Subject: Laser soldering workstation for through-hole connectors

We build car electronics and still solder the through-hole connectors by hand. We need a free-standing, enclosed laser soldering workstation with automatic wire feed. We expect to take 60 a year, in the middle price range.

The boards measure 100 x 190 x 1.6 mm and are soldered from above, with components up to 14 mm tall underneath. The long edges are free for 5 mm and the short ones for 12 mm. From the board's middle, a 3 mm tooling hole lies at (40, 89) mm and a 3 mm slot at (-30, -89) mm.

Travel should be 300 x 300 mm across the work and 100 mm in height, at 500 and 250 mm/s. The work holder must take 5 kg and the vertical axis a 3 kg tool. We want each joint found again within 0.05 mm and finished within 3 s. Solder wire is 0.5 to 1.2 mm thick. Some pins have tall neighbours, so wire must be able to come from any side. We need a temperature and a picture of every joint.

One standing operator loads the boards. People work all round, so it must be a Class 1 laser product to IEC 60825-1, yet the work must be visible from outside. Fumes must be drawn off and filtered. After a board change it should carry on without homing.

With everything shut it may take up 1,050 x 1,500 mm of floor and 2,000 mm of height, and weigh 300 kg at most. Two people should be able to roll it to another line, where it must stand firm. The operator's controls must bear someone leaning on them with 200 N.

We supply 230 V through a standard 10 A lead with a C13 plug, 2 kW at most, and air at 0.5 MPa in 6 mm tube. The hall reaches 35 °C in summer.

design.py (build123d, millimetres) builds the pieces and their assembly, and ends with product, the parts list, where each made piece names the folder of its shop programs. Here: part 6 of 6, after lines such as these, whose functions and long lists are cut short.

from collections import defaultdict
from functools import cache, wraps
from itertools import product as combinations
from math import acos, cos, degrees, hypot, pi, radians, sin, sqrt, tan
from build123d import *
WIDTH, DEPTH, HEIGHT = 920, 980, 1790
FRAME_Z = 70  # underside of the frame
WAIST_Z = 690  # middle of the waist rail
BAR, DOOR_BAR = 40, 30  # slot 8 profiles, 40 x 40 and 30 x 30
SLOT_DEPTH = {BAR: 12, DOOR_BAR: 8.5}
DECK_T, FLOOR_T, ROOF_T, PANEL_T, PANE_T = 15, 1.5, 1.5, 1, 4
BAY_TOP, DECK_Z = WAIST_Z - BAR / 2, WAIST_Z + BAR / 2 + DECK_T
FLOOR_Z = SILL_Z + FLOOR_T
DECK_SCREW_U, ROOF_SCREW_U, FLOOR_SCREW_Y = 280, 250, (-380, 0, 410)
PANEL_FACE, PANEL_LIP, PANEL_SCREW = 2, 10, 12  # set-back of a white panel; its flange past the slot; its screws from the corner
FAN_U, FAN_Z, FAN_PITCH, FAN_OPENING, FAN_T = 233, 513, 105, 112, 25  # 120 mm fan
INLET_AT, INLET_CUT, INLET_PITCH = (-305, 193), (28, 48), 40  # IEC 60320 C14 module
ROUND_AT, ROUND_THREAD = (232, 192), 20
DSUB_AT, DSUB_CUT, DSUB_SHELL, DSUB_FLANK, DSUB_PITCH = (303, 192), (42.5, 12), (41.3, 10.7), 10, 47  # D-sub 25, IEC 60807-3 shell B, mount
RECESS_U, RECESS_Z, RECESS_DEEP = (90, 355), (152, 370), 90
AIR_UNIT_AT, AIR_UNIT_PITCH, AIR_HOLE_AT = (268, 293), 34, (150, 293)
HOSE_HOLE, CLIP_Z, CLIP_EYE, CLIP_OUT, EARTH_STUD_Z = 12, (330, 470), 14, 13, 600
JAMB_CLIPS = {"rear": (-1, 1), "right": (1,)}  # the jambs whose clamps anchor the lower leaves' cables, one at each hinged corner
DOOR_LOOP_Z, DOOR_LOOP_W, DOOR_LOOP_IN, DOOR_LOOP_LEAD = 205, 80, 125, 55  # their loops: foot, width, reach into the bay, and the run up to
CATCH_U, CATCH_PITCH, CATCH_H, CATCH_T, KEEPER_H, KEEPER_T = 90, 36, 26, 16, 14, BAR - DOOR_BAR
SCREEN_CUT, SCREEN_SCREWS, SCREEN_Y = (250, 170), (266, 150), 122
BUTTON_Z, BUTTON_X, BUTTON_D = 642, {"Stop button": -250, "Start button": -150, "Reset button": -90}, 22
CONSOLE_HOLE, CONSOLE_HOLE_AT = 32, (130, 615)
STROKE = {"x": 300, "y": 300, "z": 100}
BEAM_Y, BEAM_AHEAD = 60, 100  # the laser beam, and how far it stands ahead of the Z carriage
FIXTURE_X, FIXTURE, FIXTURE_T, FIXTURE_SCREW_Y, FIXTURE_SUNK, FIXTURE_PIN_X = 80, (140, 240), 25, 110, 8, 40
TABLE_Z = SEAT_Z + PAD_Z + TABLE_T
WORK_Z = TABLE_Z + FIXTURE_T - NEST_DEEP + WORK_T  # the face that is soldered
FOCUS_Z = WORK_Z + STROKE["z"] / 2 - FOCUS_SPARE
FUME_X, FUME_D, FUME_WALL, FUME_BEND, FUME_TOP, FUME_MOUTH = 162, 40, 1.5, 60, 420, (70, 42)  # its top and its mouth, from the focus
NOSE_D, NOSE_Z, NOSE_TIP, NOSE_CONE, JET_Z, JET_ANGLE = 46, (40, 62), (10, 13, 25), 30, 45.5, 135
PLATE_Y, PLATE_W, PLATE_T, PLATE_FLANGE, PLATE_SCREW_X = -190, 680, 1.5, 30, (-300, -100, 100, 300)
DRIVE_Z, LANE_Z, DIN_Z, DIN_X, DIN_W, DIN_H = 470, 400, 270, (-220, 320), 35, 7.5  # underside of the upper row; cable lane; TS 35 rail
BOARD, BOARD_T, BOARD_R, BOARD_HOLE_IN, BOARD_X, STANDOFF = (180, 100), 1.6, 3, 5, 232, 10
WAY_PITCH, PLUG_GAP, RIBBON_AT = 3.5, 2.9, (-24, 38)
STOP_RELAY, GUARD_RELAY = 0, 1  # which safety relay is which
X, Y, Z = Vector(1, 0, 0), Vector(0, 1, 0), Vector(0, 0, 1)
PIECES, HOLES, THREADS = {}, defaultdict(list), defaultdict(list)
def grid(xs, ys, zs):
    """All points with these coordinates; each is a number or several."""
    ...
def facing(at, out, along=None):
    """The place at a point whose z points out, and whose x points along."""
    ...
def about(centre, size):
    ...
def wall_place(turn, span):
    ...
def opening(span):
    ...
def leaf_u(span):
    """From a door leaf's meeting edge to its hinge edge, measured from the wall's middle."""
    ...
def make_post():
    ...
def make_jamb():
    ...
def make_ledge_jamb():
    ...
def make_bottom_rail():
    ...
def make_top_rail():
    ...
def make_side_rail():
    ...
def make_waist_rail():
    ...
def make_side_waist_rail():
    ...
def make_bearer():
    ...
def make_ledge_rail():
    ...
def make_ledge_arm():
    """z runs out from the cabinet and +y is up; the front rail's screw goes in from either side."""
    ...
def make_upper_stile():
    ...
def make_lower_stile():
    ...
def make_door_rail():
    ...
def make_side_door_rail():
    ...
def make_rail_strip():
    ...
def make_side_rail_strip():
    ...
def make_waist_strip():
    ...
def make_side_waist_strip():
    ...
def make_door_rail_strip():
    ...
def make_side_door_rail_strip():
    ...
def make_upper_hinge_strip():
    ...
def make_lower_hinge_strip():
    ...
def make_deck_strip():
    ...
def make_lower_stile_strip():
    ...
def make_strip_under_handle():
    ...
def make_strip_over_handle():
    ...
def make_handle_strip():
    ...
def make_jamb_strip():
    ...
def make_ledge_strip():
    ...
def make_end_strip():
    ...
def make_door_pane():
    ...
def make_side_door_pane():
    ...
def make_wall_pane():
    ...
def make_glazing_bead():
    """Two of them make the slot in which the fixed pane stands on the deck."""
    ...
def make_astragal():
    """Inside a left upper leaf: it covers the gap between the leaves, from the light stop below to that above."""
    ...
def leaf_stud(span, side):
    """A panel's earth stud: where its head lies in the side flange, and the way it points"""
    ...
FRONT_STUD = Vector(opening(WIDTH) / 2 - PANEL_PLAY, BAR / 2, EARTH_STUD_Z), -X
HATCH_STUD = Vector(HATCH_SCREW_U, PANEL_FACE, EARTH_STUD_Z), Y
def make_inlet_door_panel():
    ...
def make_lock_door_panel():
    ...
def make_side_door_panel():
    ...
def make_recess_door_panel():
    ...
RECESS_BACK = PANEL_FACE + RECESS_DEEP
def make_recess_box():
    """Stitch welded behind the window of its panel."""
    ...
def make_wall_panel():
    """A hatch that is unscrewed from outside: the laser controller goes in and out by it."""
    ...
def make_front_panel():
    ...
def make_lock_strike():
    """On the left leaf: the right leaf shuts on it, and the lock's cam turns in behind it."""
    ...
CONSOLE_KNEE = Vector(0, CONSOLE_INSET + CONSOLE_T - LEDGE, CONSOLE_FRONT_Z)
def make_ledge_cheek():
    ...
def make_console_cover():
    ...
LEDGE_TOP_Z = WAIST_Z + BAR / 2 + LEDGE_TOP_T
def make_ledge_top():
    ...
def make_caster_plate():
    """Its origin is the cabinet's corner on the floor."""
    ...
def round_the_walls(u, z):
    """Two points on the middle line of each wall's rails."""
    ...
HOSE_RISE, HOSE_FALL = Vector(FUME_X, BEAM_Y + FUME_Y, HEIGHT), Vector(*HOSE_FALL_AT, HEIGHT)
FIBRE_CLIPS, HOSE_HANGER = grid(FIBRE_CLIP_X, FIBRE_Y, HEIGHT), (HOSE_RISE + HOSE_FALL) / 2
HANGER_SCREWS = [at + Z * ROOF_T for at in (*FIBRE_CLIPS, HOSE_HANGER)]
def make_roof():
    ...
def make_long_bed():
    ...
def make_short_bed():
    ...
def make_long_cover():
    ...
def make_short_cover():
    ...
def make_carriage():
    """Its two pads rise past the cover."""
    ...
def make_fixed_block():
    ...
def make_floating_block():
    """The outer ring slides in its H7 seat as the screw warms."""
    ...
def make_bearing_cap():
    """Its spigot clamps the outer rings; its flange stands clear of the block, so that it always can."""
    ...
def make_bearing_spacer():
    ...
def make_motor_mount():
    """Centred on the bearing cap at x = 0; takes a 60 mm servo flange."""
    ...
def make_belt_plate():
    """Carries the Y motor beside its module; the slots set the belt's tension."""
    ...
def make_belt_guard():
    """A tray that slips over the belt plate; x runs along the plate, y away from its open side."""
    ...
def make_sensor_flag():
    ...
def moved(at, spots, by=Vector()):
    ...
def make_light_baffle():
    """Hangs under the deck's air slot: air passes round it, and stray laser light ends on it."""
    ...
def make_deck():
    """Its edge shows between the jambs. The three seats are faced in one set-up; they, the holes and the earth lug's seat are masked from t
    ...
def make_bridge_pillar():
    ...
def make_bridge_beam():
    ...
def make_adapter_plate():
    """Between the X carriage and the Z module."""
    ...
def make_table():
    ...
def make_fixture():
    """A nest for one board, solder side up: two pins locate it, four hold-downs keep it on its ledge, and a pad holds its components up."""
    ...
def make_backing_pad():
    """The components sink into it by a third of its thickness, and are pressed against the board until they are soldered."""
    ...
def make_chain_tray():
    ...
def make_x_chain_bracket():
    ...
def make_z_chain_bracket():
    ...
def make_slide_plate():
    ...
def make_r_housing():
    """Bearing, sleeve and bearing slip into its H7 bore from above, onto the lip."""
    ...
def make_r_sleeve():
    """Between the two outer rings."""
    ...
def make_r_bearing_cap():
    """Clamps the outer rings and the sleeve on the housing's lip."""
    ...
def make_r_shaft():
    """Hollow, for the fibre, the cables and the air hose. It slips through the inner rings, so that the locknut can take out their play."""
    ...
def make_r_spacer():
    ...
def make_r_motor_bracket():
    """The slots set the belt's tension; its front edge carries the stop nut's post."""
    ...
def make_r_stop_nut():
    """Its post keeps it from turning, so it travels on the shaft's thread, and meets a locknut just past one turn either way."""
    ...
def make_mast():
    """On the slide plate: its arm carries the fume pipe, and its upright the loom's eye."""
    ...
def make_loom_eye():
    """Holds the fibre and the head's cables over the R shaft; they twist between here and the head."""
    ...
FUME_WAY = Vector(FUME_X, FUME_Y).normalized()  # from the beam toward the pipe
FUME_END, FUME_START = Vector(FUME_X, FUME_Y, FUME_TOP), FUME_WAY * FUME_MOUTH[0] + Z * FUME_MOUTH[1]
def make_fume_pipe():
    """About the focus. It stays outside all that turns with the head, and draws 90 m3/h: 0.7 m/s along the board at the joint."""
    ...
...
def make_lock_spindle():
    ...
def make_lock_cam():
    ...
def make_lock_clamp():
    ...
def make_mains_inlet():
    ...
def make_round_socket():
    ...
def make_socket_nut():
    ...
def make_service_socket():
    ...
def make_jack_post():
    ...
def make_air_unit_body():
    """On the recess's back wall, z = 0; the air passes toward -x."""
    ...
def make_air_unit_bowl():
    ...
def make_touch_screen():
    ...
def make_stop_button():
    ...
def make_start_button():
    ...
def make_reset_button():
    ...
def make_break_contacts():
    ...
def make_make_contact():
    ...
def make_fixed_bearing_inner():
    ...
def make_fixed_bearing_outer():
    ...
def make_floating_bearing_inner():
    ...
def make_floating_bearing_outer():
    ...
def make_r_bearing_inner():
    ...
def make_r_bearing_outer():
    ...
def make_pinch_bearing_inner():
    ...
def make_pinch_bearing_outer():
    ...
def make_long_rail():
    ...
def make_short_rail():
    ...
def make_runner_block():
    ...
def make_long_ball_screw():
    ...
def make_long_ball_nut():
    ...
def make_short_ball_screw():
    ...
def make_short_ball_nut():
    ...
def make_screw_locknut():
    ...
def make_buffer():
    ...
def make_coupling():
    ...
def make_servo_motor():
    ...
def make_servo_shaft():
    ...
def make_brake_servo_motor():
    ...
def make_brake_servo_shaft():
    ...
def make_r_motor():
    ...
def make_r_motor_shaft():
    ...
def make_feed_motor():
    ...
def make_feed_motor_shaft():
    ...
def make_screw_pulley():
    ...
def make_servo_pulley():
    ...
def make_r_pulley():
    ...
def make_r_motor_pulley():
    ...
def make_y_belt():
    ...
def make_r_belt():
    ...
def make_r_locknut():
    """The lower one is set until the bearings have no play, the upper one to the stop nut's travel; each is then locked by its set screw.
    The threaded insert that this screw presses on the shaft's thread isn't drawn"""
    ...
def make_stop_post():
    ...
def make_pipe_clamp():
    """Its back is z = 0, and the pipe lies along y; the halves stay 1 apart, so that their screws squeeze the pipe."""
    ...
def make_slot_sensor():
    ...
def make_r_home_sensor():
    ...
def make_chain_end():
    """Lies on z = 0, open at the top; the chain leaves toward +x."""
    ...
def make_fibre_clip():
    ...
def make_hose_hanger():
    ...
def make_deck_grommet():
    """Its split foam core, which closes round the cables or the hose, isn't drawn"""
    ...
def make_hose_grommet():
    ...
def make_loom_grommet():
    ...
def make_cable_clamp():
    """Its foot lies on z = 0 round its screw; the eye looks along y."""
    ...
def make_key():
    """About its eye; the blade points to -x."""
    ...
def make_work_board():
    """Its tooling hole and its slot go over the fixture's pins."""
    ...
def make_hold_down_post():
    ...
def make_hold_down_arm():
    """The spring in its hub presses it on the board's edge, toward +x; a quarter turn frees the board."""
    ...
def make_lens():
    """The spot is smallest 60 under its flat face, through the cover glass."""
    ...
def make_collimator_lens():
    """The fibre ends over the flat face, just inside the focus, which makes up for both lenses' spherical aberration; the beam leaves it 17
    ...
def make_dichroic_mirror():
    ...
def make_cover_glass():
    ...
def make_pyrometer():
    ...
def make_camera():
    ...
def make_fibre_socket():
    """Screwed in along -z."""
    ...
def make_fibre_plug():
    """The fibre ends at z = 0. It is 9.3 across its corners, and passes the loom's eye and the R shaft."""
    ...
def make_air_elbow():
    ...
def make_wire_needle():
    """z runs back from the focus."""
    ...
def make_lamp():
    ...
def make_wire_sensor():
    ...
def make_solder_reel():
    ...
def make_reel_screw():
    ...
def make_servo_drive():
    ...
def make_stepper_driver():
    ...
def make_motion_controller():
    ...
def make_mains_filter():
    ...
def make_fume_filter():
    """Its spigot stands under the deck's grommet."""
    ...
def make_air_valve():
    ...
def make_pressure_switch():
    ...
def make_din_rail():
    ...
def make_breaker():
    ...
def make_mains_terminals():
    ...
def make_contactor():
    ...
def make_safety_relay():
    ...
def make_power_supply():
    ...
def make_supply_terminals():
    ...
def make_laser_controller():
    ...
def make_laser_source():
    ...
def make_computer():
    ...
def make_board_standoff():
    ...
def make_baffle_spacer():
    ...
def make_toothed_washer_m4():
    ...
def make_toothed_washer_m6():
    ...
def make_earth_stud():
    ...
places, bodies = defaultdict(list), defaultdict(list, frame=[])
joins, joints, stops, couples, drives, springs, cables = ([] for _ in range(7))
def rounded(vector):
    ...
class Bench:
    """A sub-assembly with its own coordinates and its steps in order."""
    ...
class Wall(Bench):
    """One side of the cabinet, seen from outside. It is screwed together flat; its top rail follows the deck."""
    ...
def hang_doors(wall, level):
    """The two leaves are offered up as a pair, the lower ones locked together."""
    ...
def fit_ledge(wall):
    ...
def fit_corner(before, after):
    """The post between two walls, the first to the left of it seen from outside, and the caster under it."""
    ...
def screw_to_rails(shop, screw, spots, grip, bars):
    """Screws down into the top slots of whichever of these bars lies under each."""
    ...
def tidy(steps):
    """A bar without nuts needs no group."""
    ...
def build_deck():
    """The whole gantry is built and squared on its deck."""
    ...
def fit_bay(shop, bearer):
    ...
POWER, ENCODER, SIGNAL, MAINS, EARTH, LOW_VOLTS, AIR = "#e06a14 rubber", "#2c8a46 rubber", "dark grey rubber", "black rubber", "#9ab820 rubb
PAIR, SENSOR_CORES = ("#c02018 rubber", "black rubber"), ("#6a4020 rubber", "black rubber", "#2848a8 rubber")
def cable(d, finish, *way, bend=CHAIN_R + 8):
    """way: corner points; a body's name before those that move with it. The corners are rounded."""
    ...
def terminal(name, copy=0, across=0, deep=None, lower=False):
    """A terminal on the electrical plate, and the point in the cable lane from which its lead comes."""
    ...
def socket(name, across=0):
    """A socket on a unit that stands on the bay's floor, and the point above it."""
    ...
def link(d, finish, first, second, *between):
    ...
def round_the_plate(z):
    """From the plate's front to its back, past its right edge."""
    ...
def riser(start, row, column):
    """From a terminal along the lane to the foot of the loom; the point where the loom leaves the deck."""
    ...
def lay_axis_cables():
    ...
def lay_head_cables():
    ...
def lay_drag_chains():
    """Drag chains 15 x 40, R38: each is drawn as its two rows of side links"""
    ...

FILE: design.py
def lay_plate_wiring():
    mains, supply = (lambda across, **how: terminal("Mains terminals", across=across, **how)), (lambda across, **how: terminal("Supply terminals", across=across, **how))
    stop, guard = (lambda across, deep, **how: terminal("Safety relay", STOP_RELAY, across, deep, **how)), (lambda across, deep, **how: terminal("Safety relay", GUARD_RELAY, across, deep, **how))
    link(6, MAINS, terminal("Breaker", lower=True), terminal("Mains filter", across=14))
    filter_out = terminal("Mains filter", across=-14)
    link(6, MAINS, [filter_out[0], filter_out[0] - Z * 70], [mains(-18, lower=True)[0], mains(-18, lower=True)[0] - Z * 98])
    link(6, MAINS, mains(18), terminal("Contactor", 0, -10))
    link(6, MAINS, terminal("Contactor", 0, lower=True), terminal("Contactor", 1, lower=True))
    for copy in range(3):
        link(6, MAINS, terminal("Contactor", 1, 12 * copy - 12, 50), terminal("Servo drive", copy, 0, 110))
        link(4, MAINS, mains(5 * copy - 13, deep=20), terminal("Servo drive", copy, 0, 126))  # control supply
        link(4, SIGNAL, guard(6 * copy - 18, 30), terminal("Servo drive", copy, -12, 30))  # safe torque off
    link(4, LOW_VOLTS, terminal("brake"), terminal("Servo drive", 2, 12, 42))
    link(6, MAINS, mains(0, lower=True), terminal("Power supply", lower=True))
    link(6, LOW_VOLTS, terminal("Power supply", across=15), supply(-46))
    earth = EARTH_SPOT - Y * 6
    link(3, EARTH, mains(18, lower=True), [earth + X * 2, earth + X * 40])
    loads = [terminal("Stepper driver", 0, 8), terminal("Stepper driver", 1, 8), terminal("Motion controller", 0, 40), terminal("supply"), stop(18, 57), guard(18, 57)]
    for k, load in enumerate(loads):
        link(4, LOW_VOLTS, supply(7 * k - 38), load)
    for k, load in enumerate([("Servo drive", 0, 0, 90), ("Servo drive", 1, 0, 90), ("Servo drive", 2, 0, 90), ("Stepper driver", 0, -8), ("Stepper driver", 1, -8)]):
        link(4, SIGNAL, terminal("Motion controller", across=10 * k - 46), terminal(*load))
    for copy, relay in enumerate((stop, guard)):
        link(3, SIGNAL, stop(-18, 30 + 12 * copy), terminal("Contactor", copy, 18, 20))  # coil and mirror contact
        link(4, LOW_VOLTS, guard(-18, 45 + 12 * copy), terminal("Stepper driver", copy, 0, 60))  # motor supply
        link(3, SIGNAL, relay(9, 75), terminal("Motion controller", across=36 + 10 * copy, deep=50))  # tripped
    link(4, SIGNAL, stop(0, 57, lower=True), guard(0, 57, lower=True))
    link(3, SIGNAL, guard(0, 70), terminal("relay"))
    ribbon = moved(BOARD_PLACE, grid(*RIBBON_AT, (BOARD_T + 9, 40)))
    link(5, "light grey rubber", terminal("Motion controller", across=4), ribbon, (ribbon[1].X, ribbon[1].Y, LANE_Z + 15))
    for k, (d, finish, first, second) in enumerate([
        (7, MAINS, terminal("Contactor", 1, 0, 35), socket("Laser controller", 120)),
        (4, LOW_VOLTS, supply(46), socket("Computer", 60)),
        (6, MAINS, mains(13, deep=28), terminal("Fume filter", across=-60)),
        (5, SIGNAL, terminal("Motion controller", across=20), socket("Computer", 20)),
        (4, SIGNAL, terminal("Motion controller", across=30), socket("Laser controller", 90)),
        (5, SIGNAL, guard(0, 50), socket("Laser controller", 60)),
        (3, SIGNAL, terminal("valve"), terminal("Air valve", across=-10)),
        (3, SIGNAL, terminal("pressure"), terminal("Pressure switch", across=-8)),
    ]):
        link(d, finish, first, second, *round_the_plate(DIN_Z + 60 + 7 * k))
    link(12, MAINS, socket("Laser controller", 20), socket("Laser source", -100))
    link(6, AIR, terminal("Pressure switch", across=8), terminal("Air valve"))


def lay_door_cables():
    rear, right, front, left = (Bench("", wall_place(*wall)) for wall in ((0, WIDTH), (90, DEPTH), (180, WIDTH), (270, DEPTH)))

    def eye(span, hand, z, place):
        """A cable's place in a clamp on a hinge stile."""
        return Vector(hand * (leaf_u(span)[1] - DOOR_BAR / 2), DOOR_BAR + CLIP_OUT, z + 13) + place

    def over_hinge(wall, span, hand, place, *start):
        """From points on a lower leaf down through the clamps on its hinge stile, and up through the clamp on the jamb.
        The loop that hangs between them lets the leaf swing right back, and no terminal takes a pull."""
        name, hinge = "rear" if wall is rear else "right", hand * opening(span) / 2
        low, down = DOOR_LOOP_Z + DOOR_LOOP_LEAD, eye(span, hand, 0, place)
        anchor, jamb_u = (wall, hinge + hand * BAR / 2) if hand in JAMB_CLIPS[name] else (rear, (opening(WIDTH) + BAR) / 2)
        leaf = [*start, (down.X, down.Y, low)]
        loop = [Vector(u, DOOR_LOOP_IN, DOOR_LOOP_Z + place.Y) + X * place.X for u in about(hinge - hand * 10, hand * DOOR_LOOP_W)]
        up = grid(jamb_u + place.X, BAR + CLIP_OUT + place.Y, (low, LANE_Z))
        return [f"{name} lower {'right' if hand > 0 else 'left'} door", *map(wall.point, leaf), "frame", *map(wall.point, loop), *map(anchor.point, up), wall.point(Vector(hinge - hand * 25, 140, LANE_Z) + place)]

    def over_clamp(span, hand, z, place):
        """Up the leaf's inside, and over into the clamp at this height."""
        top = eye(span, hand, z, place) + Z * DOOR_LOOP_LEAD
        return top + Vector(-hand * DOOR_LOOP_W, 30), top

    def clamped(hand, plug, beside):
        """From a socket's back through the lower clamp, and over the hinge."""
        place = Vector(beside, -2)
        return over_hinge(rear, WIDTH, hand, place, plug, plug + Y * 45, *over_clamp(WIDTH, hand, CLIP_Z[0], place))

    def clamped_high(wall, span, hand, beside, *start):
        """Down through the upper clamp, and over the hinge."""
        place = Vector(beside, 4)
        return over_hinge(wall, span, hand, place, *start, eye(span, hand, CLIP_Z[1], place) + Z * 35)

    inlet = Vector(INLET_AT[0], PANEL_FACE + 26, INLET_AT[1])
    cable(7, MAINS, *clamped(-1, inlet, 2), *reversed(terminal("Breaker")))
    cable(3, EARTH, *clamped(-1, inlet + Vector(-7, 0, -10), -4), EARTH_SPOT + Vector(-45, -40, 0), EARTH_SPOT + Vector(-2, -6, 0))
    for hand, (k, finish) in combinations((-1, 1), enumerate(PAIR)):
        fan = Vector(hand * (FAN_U + 60), PANEL_FACE + 20, FAN_Z + 2 * k)
        cable(1.8, finish, *clamped_high(rear, WIDTH, hand, -hand * (1 + 2 * k), fan, fan + X * hand * 25), *reversed(terminal("Supply terminals", across=12 + 6 * hand + 4 * k, deep=28)), bend=20)
    for at, back, d, end in ((ROUND_AT, 14, 4, terminal("pedal")), (DSUB_AT, 10, 6, terminal("Motion controller", across=12))):
        plug = Vector(at[0], PANEL_FACE + back, at[1])
        cable(d, SIGNAL, *clamped(1, plug, 3 * (d - 5)), *reversed(end))

    # earth leads: from the stud of each steel panel, from the frame and from the deck, each to a clamp of its own
    earths = (terminal("Mains terminals", across=across, deep=deep)[::-1] for deep in (12, 28) for across in (-26, -20, 6, 26))
    lug = lambda at, way: [at + way * 6 + Y * out for out in (2, 36)]
    past_recess = right.point((RECESS_U[1] - 150, RECESS_BACK + 130, LANE_Z))
    for (wall, span), hand in combinations(((rear, WIDTH), (right, DEPTH)), (-1, 1)):
        detour = [past_recess + Z * 8, *round_the_plate(LANE_Z + 25)[::-1]] if wall is right and hand > 0 else []
        cable(3, EARTH, *clamped_high(wall, span, hand, 3 * hand, *lug(*leaf_stud(span, hand))), *detour, *next(earths), bend=20)
    beside_plate = [(-PLATE_W / 2 - 25, PLATE_Y + y, LANE_Z + 30) for y in (70, -40)]
    cable(3, EARTH, *map(front.point, lug(*FRONT_STUD)), *beside_plate, *next(earths))
    hatch_lug = [HATCH_STUD[0] + Vector(0, 6, -down) for down in (2, 36)]
    cable(3, EARTH, *map(left.point, hatch_lug), (-PLATE_W / 2, -DEPTH / 2 + 110, LANE_Z), *next(earths))
    for at in EARTH_SCREWS.values():
        cable(3, EARTH, at + Vector(-5.5, 0, -2), at + Vector(-45, 0, -2), (at.X - 45, at.Y, LANE_Z), *next(earths), bend=20)

    # air: through the filter regulator and the recess's back wall to the pressure switch
    port = Vector(AIR_UNIT_AT[0] - 64, RECESS_BACK - 42, AIR_UNIT_AT[1])
    hole = Vector(AIR_HOLE_AT[0], RECESS_BACK + 70, AIR_HOLE_AT[1])
    place = Vector(0, -2)
    way = over_hinge(right, DEPTH, 1, place, port, (hole.X, port.Y, hole.Z), hole, *over_clamp(DEPTH, 1, CLIP_Z[1], place))
    cable(6, AIR, *way, past_recess, *reversed(terminal("Pressure switch")), bend=22)

    # guard loop: the guard relay, then the six door switches in series
    switches = [(wall, hand) for wall in (rear, right, front) for hand in (-1, 1)]
    lead = lambda wall, hand, end: [wall.point((hand * CATCH_U + end * 8, BAR + CATCH_T + out, DECK_Z + 8)) for out in (0, 28)]
    low, top = riser(terminal("Safety relay", GUARD_RELAY, -9, 80), 1.5, -1)
    cable(4, SIGNAL, *low, top, (top.X, lead(rear, -1, -1)[1].Y, DECK_Z + 8), *reversed(lead(rear, -1, -1)))
    for first, second in zip(switches, switches[1:]):
        out, back = lead(*first, 1), lead(*second, -1)
        corner = [] if first[0] is second[0] else [(back[1].X, out[1].Y, out[1].Z) if first[0] is rear else (out[1].X, back[1].Y, out[1].Z)]
        link(4, SIGNAL, out, back, *corner)

    # console: buttons and touch screen, through the front panel
    hole = Vector(CONSOLE_HOLE_AT[0], 0, CONSOLE_HOLE_AT[1])
    for k, (piece, u) in enumerate(BUTTON_X.items()):
        contacts = Vector(u, CONSOLE_KNEE.Y + 44, BUTTON_Z)
        way = map(front.point, (contacts, contacts + Y * 45, hole + Vector(6 * k - 6, -50, -5), hole + Vector(6 * k - 6, 70, -5)))
        end = terminal("start") if piece == "Start button" else terminal("Safety relay", STOP_RELAY, 7 * k - 7, 18)
        lane = LANE_Z + 40 + 6 * k
        cable(4, SIGNAL, *way, (PLATE_W / 2 + 25, 120, lane), *round_the_plate(lane)[::-1], *reversed(end))
    screen = Vector(60, -SCREEN_Y, LEDGE_TOP_Z - 34)
    cable(7, SIGNAL, *map(front.point, (screen, screen - Z * 45, hole + Vector(0, -35, 5), hole + Vector(0, 70, 5))), *reversed(socket("Computer", -20)))


def lay_cables():
    lay_axis_cables()
    lay_head_cables()
    lay_drag_chains()
    lay_plate_wiring()
    lay_door_cables()

def assemble():
    """The whole order of assembly. Set screws, and those screws of the gantry and the head that have no locking patch, go in with medium threadlocker."""
    shop = Bench("machine")
    walls = rear, right, front, left = [
        Wall(shop, "rear", 0, WIDTH, ("upper", "lower")),
        Wall(shop, "right", 90, DEPTH, ("upper", "lower")),
        Wall(shop, "front", 180, WIDTH, ("upper",)),
        Wall(shop, "left", 270, DEPTH, ()),
    ]
    bearer_z = FRAME_Z + BAR / 2, WAIST_Z
    rear.site.fit(rear)
    bearers = [shop.bar("Bearer", facing((0, BAR - DEPTH / 2, z), Y, X), Y) for z in bearer_z]
    front.site.fit(front, -Y)
    for wall in (rear, front):
        wall.site.screws("Cap screw M8x45", grid(0, SLOT_DEPTH[BAR], bearer_z), Y, travel=60)
    shop.fit(shop.clinched("Bay floor", FLOOR_NUTS, -Z, FLOOR_T), Z, 10, then=[X * WIDTH])
    shop.slot_screws("Button screw M6x10", grid(0, FLOOR_SCREW_Y, FLOOR_Z), -Z, FLOOR_T, bearers[0], then=[X * WIDTH])
    for wall in (right, left):
        wall.site.fit(wall, -Y)
    for before, after in zip(walls, walls[1:] + walls[:1]):
        fit_corner(before, after)
    front.close_bay()
    fit_ledge(front)
    fit_bay(shop, bearers[1])
    left.close_hatch()
    for wall in (rear, right):
        hang_doors(wall, "lower")
    shop.fit(build_deck(), Z, HEIGHT - BAY_TOP)
    screw_to_rails(shop, "Countersunk screw M6x25", round_the_walls(DECK_SCREW_U, DECK_Z), DECK_T, [wall.waist for wall in walls])
    for wall in walls:
        wall.close_top()
    roof = shop.sub("roof")
    roof.put("Roof")
    roof.step([roof.copy("Fibre clip", Pos(at)) for at in FIBRE_CLIPS], -Z)
    roof.put("Hose hanger", facing(HOSE_HANGER, Z, HOSE_RISE - HOSE_FALL), -Z)
    roof.screws("Button screw M4x6", HANGER_SCREWS, -Z)
    shop.fit(roof, Z)
    screw_to_rails(shop, "Button screw M6x10", round_the_walls(ROOF_SCREW_U, HEIGHT + ROOF_T), ROOF_T, [wall.top for wall in walls])
    for wall in (rear, right, front):
        hang_doors(wall, "upper")
    for wall in walls:
        wall.cover_slots()
    lay_cables()
    return tidy(shop.steps)


def work_cycle():
    """The table comes out for loading, and three joints are soldered."""
    swing = {"front": 110, "right": 140, "rear": 128}
    doors = lambda left, right: {f"{wall} upper {hand} door": share * angle for wall, angle in swing.items() for hand, share in (("left", left), ("right", right))}
    down, hover, wire = round(WORK_Z - FOCUS_Z, 3), -10, 90
    show = [{"move": doors(0, 0.2), "seconds": 0.2}, {"move": {**doors(1, 1), "y": STROKE["y"] / 2, "z": 40}, "seconds": 0.7}]
    for k, (x, y, r) in enumerate(((-FIXTURE_X - 30, 60, 180), (FIXTURE_X + 30, -60, -180), (FIXTURE_X - 30, 30, -90)), 1):
        show += [
            {"move": {"x": x, "y": y, "z": hover, "r": r}, "seconds": 0.8},
            {"move": {"z": down}, "seconds": 0.25},
            {"move": {"feed": k * wire}, "seconds": 0.25},
            {"move": {"z": hover, "feed": k * wire - 10}, "seconds": 0.25},
        ]
    return show + [{"move": {**doors(0, 0.2), "x": 0, "y": 0, "z": 0, "r": 0}, "seconds": 0.7}, {"move": doors(0, 0), "seconds": 0.2}, {"light": True, "seconds": 0.2}]


def parts_list():
    pieces = {}
    for name in places:
        kind, _, size = name.rpartition(" ")
        pieces[name] = dict(PIECES[name]) if name in PIECES else {"bought": f"{STANDARD[kind]} {size}"}
        if kind == "Button screw" and int(size.split("x")[1]) <= LOCKED_UP_TO:
            pieces[name]["bought"] += f" {LOCK_PATCH}"
        if THREADS[name]:
            pieces[name]["threads"] = THREADS[name]
    return pieces


if __name__ == "__main__":
    order = assemble()
    assembly = Compound(children=[
        *[at * make_post() for at in places["Post"]],  # Post
        *[at * make_jamb() for at in places["Jamb"]],  # Jamb
        *[at * make_ledge_jamb() for at in places["Ledge jamb"]],  # Ledge jamb
        *[at * make_bottom_rail() for at in places["Bottom rail"]],  # Bottom rail
        *[at * make_top_rail() for at in places["Top rail"]],  # Top rail
        *[at * make_side_rail() for at in places["Side rail"]],  # Side rail
        *[at * make_waist_rail() for at in places["Waist rail"]],  # Waist rail
        *[at * make_side_waist_rail() for at in places["Side waist rail"]],  # Side waist rail
        *[at * make_bearer() for at in places["Bearer"]],  # Bearer
        *[at * make_ledge_rail() for at in places["Ledge rail"]],  # Ledge rail
        *[at * make_ledge_arm() for at in places["Ledge arm"]],  # Ledge arm
        *[at * make_upper_stile() for at in places["Upper stile"]],  # Upper stile
        *[at * make_lower_stile() for at in places["Lower stile"]],  # Lower stile
        *[at * make_door_rail() for at in places["Door rail"]],  # Door rail
        *[at * make_side_door_rail() for at in places["Side door rail"]],  # Side door rail
        *[at * make_rail_strip() for at in places["Rail strip"]],  # Rail strip
        *[at * make_side_rail_strip() for at in places["Side rail strip"]],  # Side rail strip
        *[at * make_waist_strip() for at in places["Waist strip"]],  # Waist strip
        *[at * make_side_waist_strip() for at in places["Side waist strip"]],  # Side waist strip
        *[at * make_door_rail_strip() for at in places["Door rail strip"]],  # Door rail strip
        *[at * make_side_door_rail_strip() for at in places["Side door rail strip"]],  # Side door rail strip
        *[at * make_upper_hinge_strip() for at in places["Upper hinge strip"]],  # Upper hinge strip
        *[at * make_lower_hinge_strip() for at in places["Lower hinge strip"]],  # Lower hinge strip
        *[at * make_deck_strip() for at in places["Deck strip"]],  # Deck strip
        *[at * make_lower_stile_strip() for at in places["Lower stile strip"]],  # Lower stile strip
        *[at * make_strip_under_handle() for at in places["Strip under handle"]],  # Strip under handle
        *[at * make_strip_over_handle() for at in places["Strip over handle"]],  # Strip over handle
        *[at * make_handle_strip() for at in places["Handle strip"]],  # Handle strip
        *[at * make_jamb_strip() for at in places["Jamb strip"]],  # Jamb strip
        *[at * make_ledge_strip() for at in places["Ledge strip"]],  # Ledge strip
        *[at * make_end_strip() for at in places["End strip"]],  # End strip
        *[at * make_door_pane() for at in places["Door pane"]],  # Door pane
        *[at * make_side_door_pane() for at in places["Side door pane"]],  # Side door pane
        *[at * make_wall_pane() for at in places["Wall pane"]],  # Wall pane
        *[at * make_glazing_bead() for at in places["Glazing bead"]],  # Glazing bead
        *[at * make_astragal() for at in places["Astragal"]],  # Astragal
        *[at * make_inlet_door_panel() for at in places["Inlet door panel"]],  # Inlet door panel
        *[at * make_lock_door_panel() for at in places["Lock door panel"]],  # Lock door panel
        *[at * make_side_door_panel() for at in places["Side door panel"]],  # Side door panel
        *[at * make_recess_door_panel() for at in places["Recess door panel"]],  # Recess door panel
        *[at * make_recess_box() for at in places["Recess box"]],  # Recess box
        *[at * make_wall_panel() for at in places["Wall panel"]],  # Wall panel
        *[at * make_front_panel() for at in places["Front panel"]],  # Front panel
        *[at * make_lock_strike() for at in places["Lock strike"]],  # Lock strike
        *[at * make_ledge_cheek() for at in places["Ledge cheek"]],  # Ledge cheek
        *[at * make_console_cover() for at in places["Console cover"]],  # Console cover
        *[at * make_ledge_top() for at in places["Ledge top"]],  # Ledge top
        *[at * make_caster_plate() for at in places["Caster plate"]],  # Caster plate
        *[at * make_roof() for at in places["Roof"]],  # Roof
        *[at * make_long_bed() for at in places["Long bed"]],  # Long bed
        *[at * make_short_bed() for at in places["Short bed"]],  # Short bed
        *[at * make_long_cover() for at in places["Long cover"]],  # Long cover
        *[at * make_short_cover() for at in places["Short cover"]],  # Short cover
        *[at * make_carriage() for at in places["Carriage"]],  # Carriage
        *[at * make_fixed_block() for at in places["Fixed block"]],  # Fixed block
        *[at * make_floating_block() for at in places["Floating block"]],  # Floating block
        *[at * make_bearing_cap() for at in places["Bearing cap"]],  # Bearing cap
        *[at * make_bearing_spacer() for at in places["Bearing spacer"]],  # Bearing spacer
        *[at * make_motor_mount() for at in places["Motor mount"]],  # Motor mount
        *[at * make_belt_plate() for at in places["Belt plate"]],  # Belt plate
        *[at * make_belt_guard() for at in places["Belt guard"]],  # Belt guard
        *[at * make_sensor_flag() for at in places["Sensor flag"]],  # Sensor flag
        *[at * make_light_baffle() for at in places["Light baffle"]],  # Light baffle
        *[at * make_deck() for at in places["Deck"]],  # Deck
        *[at * make_bridge_pillar() for at in places["Bridge pillar"]],  # Bridge pillar
        *[at * make_bridge_beam() for at in places["Bridge beam"]],  # Bridge beam
        *[at * make_adapter_plate() for at in places["Adapter plate"]],  # Adapter plate
        *[at * make_table() for at in places["Table"]],  # Table
        *[at * make_fixture() for at in places["Fixture"]],  # Fixture
        *[at * make_backing_pad() for at in places["Backing pad"]],  # Backing pad
        *[at * make_chain_tray() for at in places["Chain tray"]],  # Chain tray
        *[at * make_x_chain_bracket() for at in places["X chain bracket"]],  # X chain bracket
        *[at * make_z_chain_bracket() for at in places["Z chain bracket"]],  # Z chain bracket
        *[at * make_slide_plate() for at in places["Slide plate"]],  # Slide plate
        *[at * make_r_housing() for at in places["R housing"]],  # R housing
        *[at * make_r_sleeve() for at in places["R sleeve"]],  # R sleeve
        *[at * make_r_bearing_cap() for at in places["R bearing cap"]],  # R bearing cap
        *[at * make_r_shaft() for at in places["R shaft"]],  # R shaft
        *[at * make_r_spacer() for at in places["R spacer"]],  # R spacer
        *[at * make_r_motor_bracket() for at in places["R motor bracket"]],  # R motor bracket
        *[at * make_r_stop_nut() for at in places["R stop nut"]],  # R stop nut
        *[at * make_mast() for at in places["Mast"]],  # Mast
        *[at * make_loom_eye() for at in places["Loom eye"]],  # Loom eye
        *[at * make_fume_pipe() for at in places["Fume pipe"]],  # Fume pipe
        *[at * make_head_plate() for at in places["Head plate"]],  # Head plate
        *[at * make_optic_body() for at in places["Optic body"]],  # Optic body
        *[at * make_mirror_holder() for at in places["Mirror holder"]],  # Mirror holder
        *[at * make_lens_barrel() for at in places["Lens barrel"]],  # Lens barrel
        *[at * make_collimator_barrel() for at in places["Collimator barrel"]],  # Collimator barrel
        *[at * make_fibre_mount() for at in places["Fibre mount"]],  # Fibre mount
        *[at * make_lens_spacer() for at in places["Lens spacer"]],  # Lens spacer
        *[at * make_lens_ring() for at in places["Lens ring"]],  # Lens ring
        *[at * make_nose() for at in places["Nose"]],  # Nose
        *[at * make_glass_drawer() for at in places["Glass drawer"]],  # Glass drawer
        *[at * make_rod_spider() for at in places["Rod spider"]],  # Rod spider
        *[at * make_rod() for at in places["Rod"]],  # Rod
        *[at * make_rod_clamp() for at in places["Rod clamp"]],  # Rod clamp
        *[at * make_feeder_frame() for at in places["Feeder frame"]],  # Feeder frame
        *[at * make_drive_roller() for at in places["Drive roller"]],  # Drive roller
        *[at * make_pinch_lever() for at in places["Pinch lever"]],  # Pinch lever
        *[at * make_lever_bush() for at in places["Lever bush"]],  # Lever bush
        *[at * make_pinch_spring() for at in places["Pinch spring"]],  # Pinch spring
        *[at * make_wire_guide() for at in places["Wire guide"]],  # Wire guide
        *[at * make_reel_axle() for at in places["Reel axle"]],  # Reel axle
        *[at * make_bay_floor() for at in places["Bay floor"]],  # Bay floor
        *[at * make_electrical_plate() for at in places["Electrical plate"]],  # Electrical plate
        *[at * make_io_board() for at in places["IO board"]],  # IO board
        *[at * make_clinch_nut() for at in places["Clinch nut"]],  # Clinch nut
        *[at * make_slot_nut_m5() for at in places["Slot nut M5"]],  # Slot nut M5
        *[at * make_slot_nut_m6() for at in places["Slot nut M6"]],  # Slot nut M6
        *[at * make_twin_slot_nut() for at in places["Twin slot nut"]],  # Twin slot nut
        *[at * make_shim_washer() for at in places["Shim washer"]],  # Shim washer
        *[at * make_cheek_sleeve() for at in places["Cheek sleeve"]],  # Cheek sleeve
        *[at * make_post_cap() for at in places["Post cap"]],  # Post cap
        *[at * make_arm_cap() for at in places["Arm cap"]],  # Arm cap
        *[at * make_hinge_frame_leaf() for at in places["Hinge frame leaf"]],  # Hinge frame leaf
        *[at * make_hinge_door_leaf() for at in places["Hinge door leaf"]],  # Hinge door leaf
        *[at * make_handle() for at in places["Handle"]],  # Handle
        *[at * make_door_gasket() for at in places["Door gasket"]],  # Door gasket
        *[at * make_side_door_gasket() for at in places["Side door gasket"]],  # Side door gasket
        *[at * make_wall_gasket() for at in places["Wall gasket"]],  # Wall gasket
        *[at * make_light_stop() for at in places["Light stop"]],  # Light stop
        *[at * make_side_light_stop() for at in places["Side light stop"]],  # Side light stop
        *[at * make_panel_block() for at in places["Panel block"]],  # Panel block
        *[at * make_door_switch() for at in places["Door switch"]],  # Door switch
        *[at * make_switch_actuator() for at in places["Switch actuator"]],  # Switch actuator
        *[at * make_door_catch() for at in places["Door catch"]],  # Door catch
        *[at * make_catch_keeper() for at in places["Catch keeper"]],  # Catch keeper
        *[at * make_bolt_housing() for at in places["Bolt housing"]],  # Bolt housing
        *[at * make_bolt_pin() for at in places["Bolt pin"]],  # Bolt pin
        *[at * make_caster_frame() for at in places["Caster frame"]],  # Caster frame
        *[at * make_caster_wheel() for at in places["Caster wheel"]],  # Caster wheel
        *[at * make_caster_thumbwheel() for at in places["Caster thumbwheel"]],  # Caster thumbwheel
        *[at * make_caster_pad() for at in places["Caster pad"]],  # Caster pad
        *[at * make_fan() for at in places["Fan"]],  # Fan
        *[at * make_fan_guard() for at in places["Fan guard"]],  # Fan guard
        *[at * make_lock_housing() for at in places["Lock housing"]],  # Lock housing
        *[at * make_lock_spindle() for at in places["Lock spindle"]],  # Lock spindle
        *[at * make_lock_cam() for at in places["Lock cam"]],  # Lock cam
        *[at * make_lock_clamp() for at in places["Lock clamp"]],  # Lock clamp
        *[at * make_mains_inlet() for at in places["Mains inlet"]],  # Mains inlet
        *[at * make_round_socket() for at in places["Round socket"]],  # Round socket
        *[at * make_socket_nut() for at in places["Socket nut"]],  # Socket nut
        *[at * make_service_socket() for at in places["Service socket"]],  # Service socket
        *[at * make_jack_post() for at in places["Jack post"]],  # Jack post
        *[at * make_air_unit_body() for at in places["Air unit body"]],  # Air unit body
        *[at * make_air_unit_bowl() for at in places["Air unit bowl"]],  # Air unit bowl
        *[at * make_touch_screen() for at in places["Touch screen"]],  # Touch screen
        *[at * make_stop_button() for at in places["Stop button"]],  # Stop button
        *[at * make_start_button() for at in places["Start button"]],  # Start button
        *[at * make_reset_button() for at in places["Reset button"]],  # Reset button
        *[at * make_break_contacts() for at in places["Break contacts"]],  # Break contacts
        *[at * make_make_contact() for at in places["Make contact"]],  # Make contact
        *[at * make_fixed_bearing_inner() for at in places["Fixed bearing inner"]],  # Fixed bearing inner
        *[at * make_fixed_bearing_outer() for at in places["Fixed bearing outer"]],  # Fixed bearing outer
        *[at * make_floating_bearing_inner() for at in places["Floating bearing inner"]],  # Floating bearing inner
        *[at * make_floating_bearing_outer() for at in places["Floating bearing outer"]],  # Floating bearing outer
        *[at * make_r_bearing_inner() for at in places["R bearing inner"]],  # R bearing inner
        *[at * make_r_bearing_outer() for at in places["R bearing outer"]],  # R bearing outer
        *[at * make_pinch_bearing_inner() for at in places["Pinch bearing inner"]],  # Pinch bearing inner
        *[at * make_pinch_bearing_outer() for at in places["Pinch bearing outer"]],  # Pinch bearing outer
        *[at * make_long_rail() for at in places["Long rail"]],  # Long rail
        *[at * make_short_rail() for at in places["Short rail"]],  # Short rail
        *[at * make_runner_block() for at in places["Runner block"]],  # Runner block
        *[at * make_long_ball_screw() for at in places["Long ball screw"]],  # Long ball screw
        *[at * make_long_ball_nut() for at in places["Long ball nut"]],  # Long ball nut
        *[at * make_short_ball_screw() for at in places["Short ball screw"]],  # Short ball screw
        *[at * make_short_ball_nut() for at in places["Short ball nut"]],  # Short ball nut
        *[at * make_screw_locknut() for at in places["Screw locknut"]],  # Screw locknut
        *[at * make_buffer() for at in places["Buffer"]],  # Buffer
        *[at * make_coupling() for at in places["Coupling"]],  # Coupling
        *[at * make_servo_motor() for at in places["Servo motor"]],  # Servo motor
        *[at * make_servo_shaft() for at in places["Servo shaft"]],  # Servo shaft
        *[at * make_brake_servo_motor() for at in places["Brake servo motor"]],  # Brake servo motor
        *[at * make_brake_servo_shaft() for at in places["Brake servo shaft"]],  # Brake servo shaft
        *[at * make_r_motor() for at in places["R motor"]],  # R motor
        *[at * make_r_motor_shaft() for at in places["R motor shaft"]],  # R motor shaft
        *[at * make_feed_motor() for at in places["Feed motor"]],  # Feed motor
        *[at * make_feed_motor_shaft() for at in places["Feed motor shaft"]],  # Feed motor shaft
        *[at * make_screw_pulley() for at in places["Screw pulley"]],  # Screw pulley
        *[at * make_servo_pulley() for at in places["Servo pulley"]],  # Servo pulley
        *[at * make_r_pulley() for at in places["R pulley"]],  # R pulley
        *[at * make_r_motor_pulley() for at in places["R motor pulley"]],  # R motor pulley
        *[at * make_y_belt() for at in places["Y belt"]],  # Y belt
        *[at * make_r_belt() for at in places["R belt"]],  # R belt
        *[at * make_r_locknut() for at in places["R locknut"]],  # R locknut
        *[at * make_stop_post() for at in places["Stop post"]],  # Stop post
        *[at * make_pipe_clamp() for at in places["Pipe clamp"]],  # Pipe clamp
        *[at * make_slot_sensor() for at in places["Slot sensor"]],  # Slot sensor
        *[at * make_r_home_sensor() for at in places["R home sensor"]],  # R home sensor
        *[at * make_chain_end() for at in places["Chain end"]],  # Chain end
        *[at * make_fibre_clip() for at in places["Fibre clip"]],  # Fibre clip
        *[at * make_hose_hanger() for at in places["Hose hanger"]],  # Hose hanger
        *[at * make_deck_grommet() for at in places["Deck grommet"]],  # Deck grommet
        *[at * make_hose_grommet() for at in places["Hose grommet"]],  # Hose grommet
        *[at * make_loom_grommet() for at in places["Loom grommet"]],  # Loom grommet
        *[at * make_cable_clamp() for at in places["Cable clamp"]],  # Cable clamp
        *[at * make_key() for at in places["Key"]],  # Key
        *[at * make_work_board() for at in places["Work board"]],  # Work board
        *[at * make_hold_down_post() for at in places["Hold-down post"]],  # Hold-down post
        *[at * make_hold_down_arm() for at in places["Hold-down arm"]],  # Hold-down arm
        *[at * make_lens() for at in places["Lens"]],  # Lens
        *[at * make_collimator_lens() for at in places["Collimator lens"]],  # Collimator lens
        *[at * make_dichroic_mirror() for at in places["Dichroic mirror"]],  # Dichroic mirror
        *[at * make_cover_glass() for at in places["Cover glass"]],  # Cover glass
        *[at * make_pyrometer() for at in places["Pyrometer"]],  # Pyrometer
        *[at * make_camera() for at in places["Camera"]],  # Camera
        *[at * make_fibre_socket() for at in places["Fibre socket"]],  # Fibre socket
        *[at * make_fibre_plug() for at in places["Fibre plug"]],  # Fibre plug
        *[at * make_air_elbow() for at in places["Air elbow"]],  # Air elbow
        *[at * make_wire_needle() for at in places["Wire needle"]],  # Wire needle
        *[at * make_lamp() for at in places["Lamp"]],  # Lamp
        *[at * make_wire_sensor() for at in places["Wire sensor"]],  # Wire sensor
        *[at * make_solder_reel() for at in places["Solder reel"]],  # Solder reel
        *[at * make_reel_screw() for at in places["Reel screw"]],  # Reel screw
        *[at * make_servo_drive() for at in places["Servo drive"]],  # Servo drive
        *[at * make_stepper_driver() for at in places["Stepper driver"]],  # Stepper driver
        *[at * make_motion_controller() for at in places["Motion controller"]],  # Motion controller
        *[at * make_mains_filter() for at in places["Mains filter"]],  # Mains filter
        *[at * make_fume_filter() for at in places["Fume filter"]],  # Fume filter
        *[at * make_air_valve() for at in places["Air valve"]],  # Air valve
        *[at * make_pressure_switch() for at in places["Pressure switch"]],  # Pressure switch
        *[at * make_din_rail() for at in places["DIN rail"]],  # DIN rail
        *[at * make_breaker() for at in places["Breaker"]],  # Breaker
        *[at * make_mains_terminals() for at in places["Mains terminals"]],  # Mains terminals
        *[at * make_contactor() for at in places["Contactor"]],  # Contactor
        *[at * make_safety_relay() for at in places["Safety relay"]],  # Safety relay
        *[at * make_power_supply() for at in places["Power supply"]],  # Power supply
        *[at * make_supply_terminals() for at in places["Supply terminals"]],  # Supply terminals
        *[at * make_laser_controller() for at in places["Laser controller"]],  # Laser controller
        *[at * make_laser_source() for at in places["Laser source"]],  # Laser source
        *[at * make_computer() for at in places["Computer"]],  # Computer
        *[at * make_board_standoff() for at in places["Board standoff"]],  # Board standoff
        *[at * make_baffle_spacer() for at in places["Baffle spacer"]],  # Baffle spacer
        *[at * make_toothed_washer_m4() for at in places["Toothed washer M4"]],  # Toothed washer M4
        *[at * make_toothed_washer_m6() for at in places["Toothed washer M6"]],  # Toothed washer M6
        *[at * make_earth_stud() for at in places["Earth stud"]],  # Earth stud
        *[at * make_button_screw(3, 5) for at in places["Button screw M3x5"]],  # Button screw M3x5
        *[at * make_button_screw(3, 6) for at in places["Button screw M3x6"]],  # Button screw M3x6
        *[at * make_button_screw(3, 8) for at in places["Button screw M3x8"]],  # Button screw M3x8
        *[at * make_button_screw(3, 10) for at in places["Button screw M3x10"]],  # Button screw M3x10
        *[at * make_button_screw(4, 6) for at in places["Button screw M4x6"]],  # Button screw M4x6
        *[at * make_button_screw(4, 8) for at in places["Button screw M4x8"]],  # Button screw M4x8
        *[at * make_button_screw(4, 10) for at in places["Button screw M4x10"]],  # Button screw M4x10
        *[at * make_button_screw(4, 35) for at in places["Button screw M4x35"]],  # Button screw M4x35
        *[at * make_button_screw(5, 8) for at in places["Button screw M5x8"]],  # Button screw M5x8
        *[at * make_button_screw(5, 10) for at in places["Button screw M5x10"]],  # Button screw M5x10
        *[at * make_button_screw(6, 8) for at in places["Button screw M6x8"]],  # Button screw M6x8
        *[at * make_button_screw(6, 10) for at in places["Button screw M6x10"]],  # Button screw M6x10
        *[at * make_button_screw(6, 35) for at in places["Button screw M6x35"]],  # Button screw M6x35
        *[at * make_cap_screw(3, 8) for at in places["Cap screw M3x8"]],  # Cap screw M3x8
        *[at * make_cap_screw(3, 10) for at in places["Cap screw M3x10"]],  # Cap screw M3x10
        *[at * make_cap_screw(3, 18) for at in places["Cap screw M3x18"]],  # Cap screw M3x18
        *[at * make_cap_screw(3, 25) for at in places["Cap screw M3x25"]],  # Cap screw M3x25
        *[at * make_cap_screw(3, 30) for at in places["Cap screw M3x30"]],  # Cap screw M3x30
        *[at * make_cap_screw(4, 8) for at in places["Cap screw M4x8"]],  # Cap screw M4x8
        *[at * make_cap_screw(4, 12) for at in places["Cap screw M4x12"]],  # Cap screw M4x12
        *[at * make_cap_screw(4, 14) for at in places["Cap screw M4x14"]],  # Cap screw M4x14
        *[at * make_cap_screw(4, 20) for at in places["Cap screw M4x20"]],  # Cap screw M4x20
        *[at * make_cap_screw(4, 30) for at in places["Cap screw M4x30"]],  # Cap screw M4x30
        *[at * make_cap_screw(4, 35) for at in places["Cap screw M4x35"]],  # Cap screw M4x35
        *[at * make_cap_screw(5, 16) for at in places["Cap screw M5x16"]],  # Cap screw M5x16
        *[at * make_cap_screw(5, 18) for at in places["Cap screw M5x18"]],  # Cap screw M5x18
        *[at * make_cap_screw(5, 20) for at in places["Cap screw M5x20"]],  # Cap screw M5x20
        *[at * make_cap_screw(5, 25) for at in places["Cap screw M5x25"]],  # Cap screw M5x25
        *[at * make_cap_screw(5, 50) for at in places["Cap screw M5x50"]],  # Cap screw M5x50
        *[at * make_cap_screw(6, 12) for at in places["Cap screw M6x12"]],  # Cap screw M6x12
        *[at * make_cap_screw(6, 18) for at in places["Cap screw M6x18"]],  # Cap screw M6x18
        *[at * make_cap_screw(6, 20) for at in places["Cap screw M6x20"]],  # Cap screw M6x20
        *[at * make_cap_screw(6, 40) for at in places["Cap screw M6x40"]],  # Cap screw M6x40
        *[at * make_cap_screw(6, 55) for at in places["Cap screw M6x55"]],  # Cap screw M6x55
        *[at * make_cap_screw(8, 30) for at in places["Cap screw M8x30"]],  # Cap screw M8x30
        *[at * make_cap_screw(8, 35) for at in places["Cap screw M8x35"]],  # Cap screw M8x35
        *[at * make_cap_screw(8, 45) for at in places["Cap screw M8x45"]],  # Cap screw M8x45
        *[at * make_countersunk_screw(4, 8) for at in places["Countersunk screw M4x8"]],  # Countersunk screw M4x8
        *[at * make_countersunk_screw(4, 10) for at in places["Countersunk screw M4x10"]],  # Countersunk screw M4x10
        *[at * make_countersunk_screw(5, 12) for at in places["Countersunk screw M5x12"]],  # Countersunk screw M5x12
        *[at * make_countersunk_screw(5, 16) for at in places["Countersunk screw M5x16"]],  # Countersunk screw M5x16
        *[at * make_countersunk_screw(5, 20) for at in places["Countersunk screw M5x20"]],  # Countersunk screw M5x20
        *[at * make_countersunk_screw(6, 14) for at in places["Countersunk screw M6x14"]],  # Countersunk screw M6x14
        *[at * make_countersunk_screw(6, 25) for at in places["Countersunk screw M6x25"]],  # Countersunk screw M6x25
        *[at * make_dowel(3, 8) for at in places["Dowel 3x8"]],  # Dowel 3x8
        *[at * make_dowel(4, 14) for at in places["Dowel 4x14"]],  # Dowel 4x14
        *[at * make_dowel(4, 20) for at in places["Dowel 4x20"]],  # Dowel 4x20
        *[at * make_dowel(6, 20) for at in places["Dowel 6x20"]],  # Dowel 6x20
        *[at * make_diamond_pin_4x14() for at in places["Diamond pin 4x14"]],  # Diamond pin 4x14
        *[at * make_diamond_pin_6x20() for at in places["Diamond pin 6x20"]],  # Diamond pin 6x20
        *[at * make_locknut(4) for at in places["Locknut M4"]],  # Locknut M4
        *[at * make_locknut(5) for at in places["Locknut M5"]],  # Locknut M5
        *[at * make_nut(3) for at in places["Nut M3"]],  # Nut M3
        *[at * make_nut(4) for at in places["Nut M4"]],  # Nut M4
        *[at * make_nut(6) for at in places["Nut M6"]],  # Nut M6
        *[at * make_set_screw(3, 4) for at in places["Set screw M3x4"]],  # Set screw M3x4
        *[at * make_set_screw(3, 6) for at in places["Set screw M3x6"]],  # Set screw M3x6
        *[at * make_set_screw(3, 8) for at in places["Set screw M3x8"]],  # Set screw M3x8

        *[at * make_set_screw(4, 5) for at in places["Set screw M4x5"]],  # Set screw M4x5
        *[at * make_set_screw(4, 8) for at in places["Set screw M4x8"]],  # Set screw M4x8
        *[at * make_set_screw(5, 6) for at in places["Set screw M5x6"]],  # Set screw M5x6
        *[at * make_thin_nut(12) for at in places["Thin nut M12"]],  # Thin nut M12
        *[at * make_washer(4) for at in places["Washer M4"]],  # Washer M4
    ])

    product = {
        "name": "Laser soldering workstation",
        "yearly": 60,
        "pieces": parts_list(),
        "bodies": bodies,
        "joins": joins,
        "joints": joints,
        "stops": stops,
        "couples": couples,
        "springs": springs,
        "drives": drives,
        "tools": [
            {"on": "Nose-1", "at": rounded(FOCUS), "payload_kg": 3},
            {"on": "Table-1", "at": [0, BEAM_Y, TABLE_Z], "payload_kg": 5},
        ],
        # Supply rails
        #   230 V AC, 10 A: C14 inlet with switch and fuse > breaker > filter > mains terminals > 24 V supply (1.1 A), fume extractor (0.5 A),
        #     control supply of the three servo drives (0.2 A), contactors
        #   230 V AC behind two contactors in series, 8 A: power stages of the three servo drives (4.5 A), laser controller (3.5 A)
        #   24 V DC, 10 A: power supply > fused terminals > computer and screen (2 A), logic of the stepper drivers and the IO board (0.6 A),
        #     controller, relays, contactors and fans (1.2 A), guard relay's contact
        #   24 V DC behind the guard relay, 5.4 A: motor supply of both stepper drivers (4.4 A), the IO board's outputs (1 A)
        #   Laser diode, 50 A at most: laser controller > 12 mm cable > laser source > 5 m fibre > head
        # Motors and encoders
        #   X and Y servos, 1.6 A, 4.8 A peak: servo drives 1 and 2; orange 4 x 0.75 power and green encoder cable through the deck's grommet
        #   Z servo: servo drive 3, the same two cables through the X chain; its 24 V brake: a relay of the IO board and drive 3's
        #     brake contact in series, 2 x 0.5 through the X chain
        #   R stepper, 1.7 A, with multi-turn absolute encoder: stepper driver 1; one hybrid cable through both chains
        #   Feed stepper, 1.0 A: stepper driver 2; 4 x 0.25 through both chains and the R shaft
        # Sensors and outputs
        #   Home and limit switches of X, Y and Z: IO board inputs, one 5-core cable an axis
        #   R home switch: three cores of the R motor's cable, which go on with driver 1's control cable to the motion controller
        #   Pyrometer, wire sensor and lamp: IO board, one 8-core cable through the R shaft; camera: computer, USB cable through the R shaft
        #   Air pressure switch, start button and pedal socket: IO board inputs; air valve: a relay of the IO board; fans: 24 V terminals, a loop at each hinge
        # Earth
        #   Inlet > stud of the electrical plate > earth terminals > a lead each to the frame, the deck and the six steel panels; a core in each mains and servo cable
        # Stop circuit: two safety relays, each with two channels, each with a signal contact to the motion controller, which halts the program and brakes the axes
        #   Guard relay: the six door switches, in series with two instant contacts of the stop relay. At once it opens both channels of the
        #     laser's interlock, whose feedback it monitors; 0.3 s later both safe-torque-off channels of the servo drives, and the 24 V of the
        #     stepper motors and of the IO board's outputs, so that the Z brake closes. Mains and encoders stay on: a board change needs no homing.
        #   Stop relay: the stop button. It trips the guard relay, and 0.3 s later drops both contactors, whose mirror contacts it monitors:
        #     the servo drives' power stages and the laser controller are then off the mains. The reset button resets both relays.
        "cables": cables,
        "order": order,
        "show": work_cycle(),
        "carries": [{"on": ["Table-1"], "newtons": 50}, {"on": ["Ledge top-1"], "newtons": 200}],
        "spec": {
            "grams": 215000,
            "size": [None, None, 1800],
            "volts": 230,
            "watts": 2000,
            "flows": [  # the air jet, from its throttle to the nose's tip, and the fume pipe; their hoses are among the cables
                {"of": "air", "bar": 0.01, "in": rounded(FOCUS + JET_WAY * (NOSE_D / 2 + 14) + Z * (JET_Z + 11)), "out": rounded(FOCUS + Z * (NOSE_TIP[2] + 2)), "bore": 2},
                {"of": "air", "bar": 0.01, "in": rounded(FOCUS + FUME_START + FUME_WAY * FUME_D / 2), "out": rounded(FOCUS + FUME_END - Z * FUME_D / 2), "bore": 35},
            ],
            "work": [{"drive": d["joint"], "by": "motor", "out": d["joint"], "travel": STROKE[d["joint"]], "newtons": 100, "rated": d["rated"]} for d in drives if d["joint"] in STROKE],
        },
    }
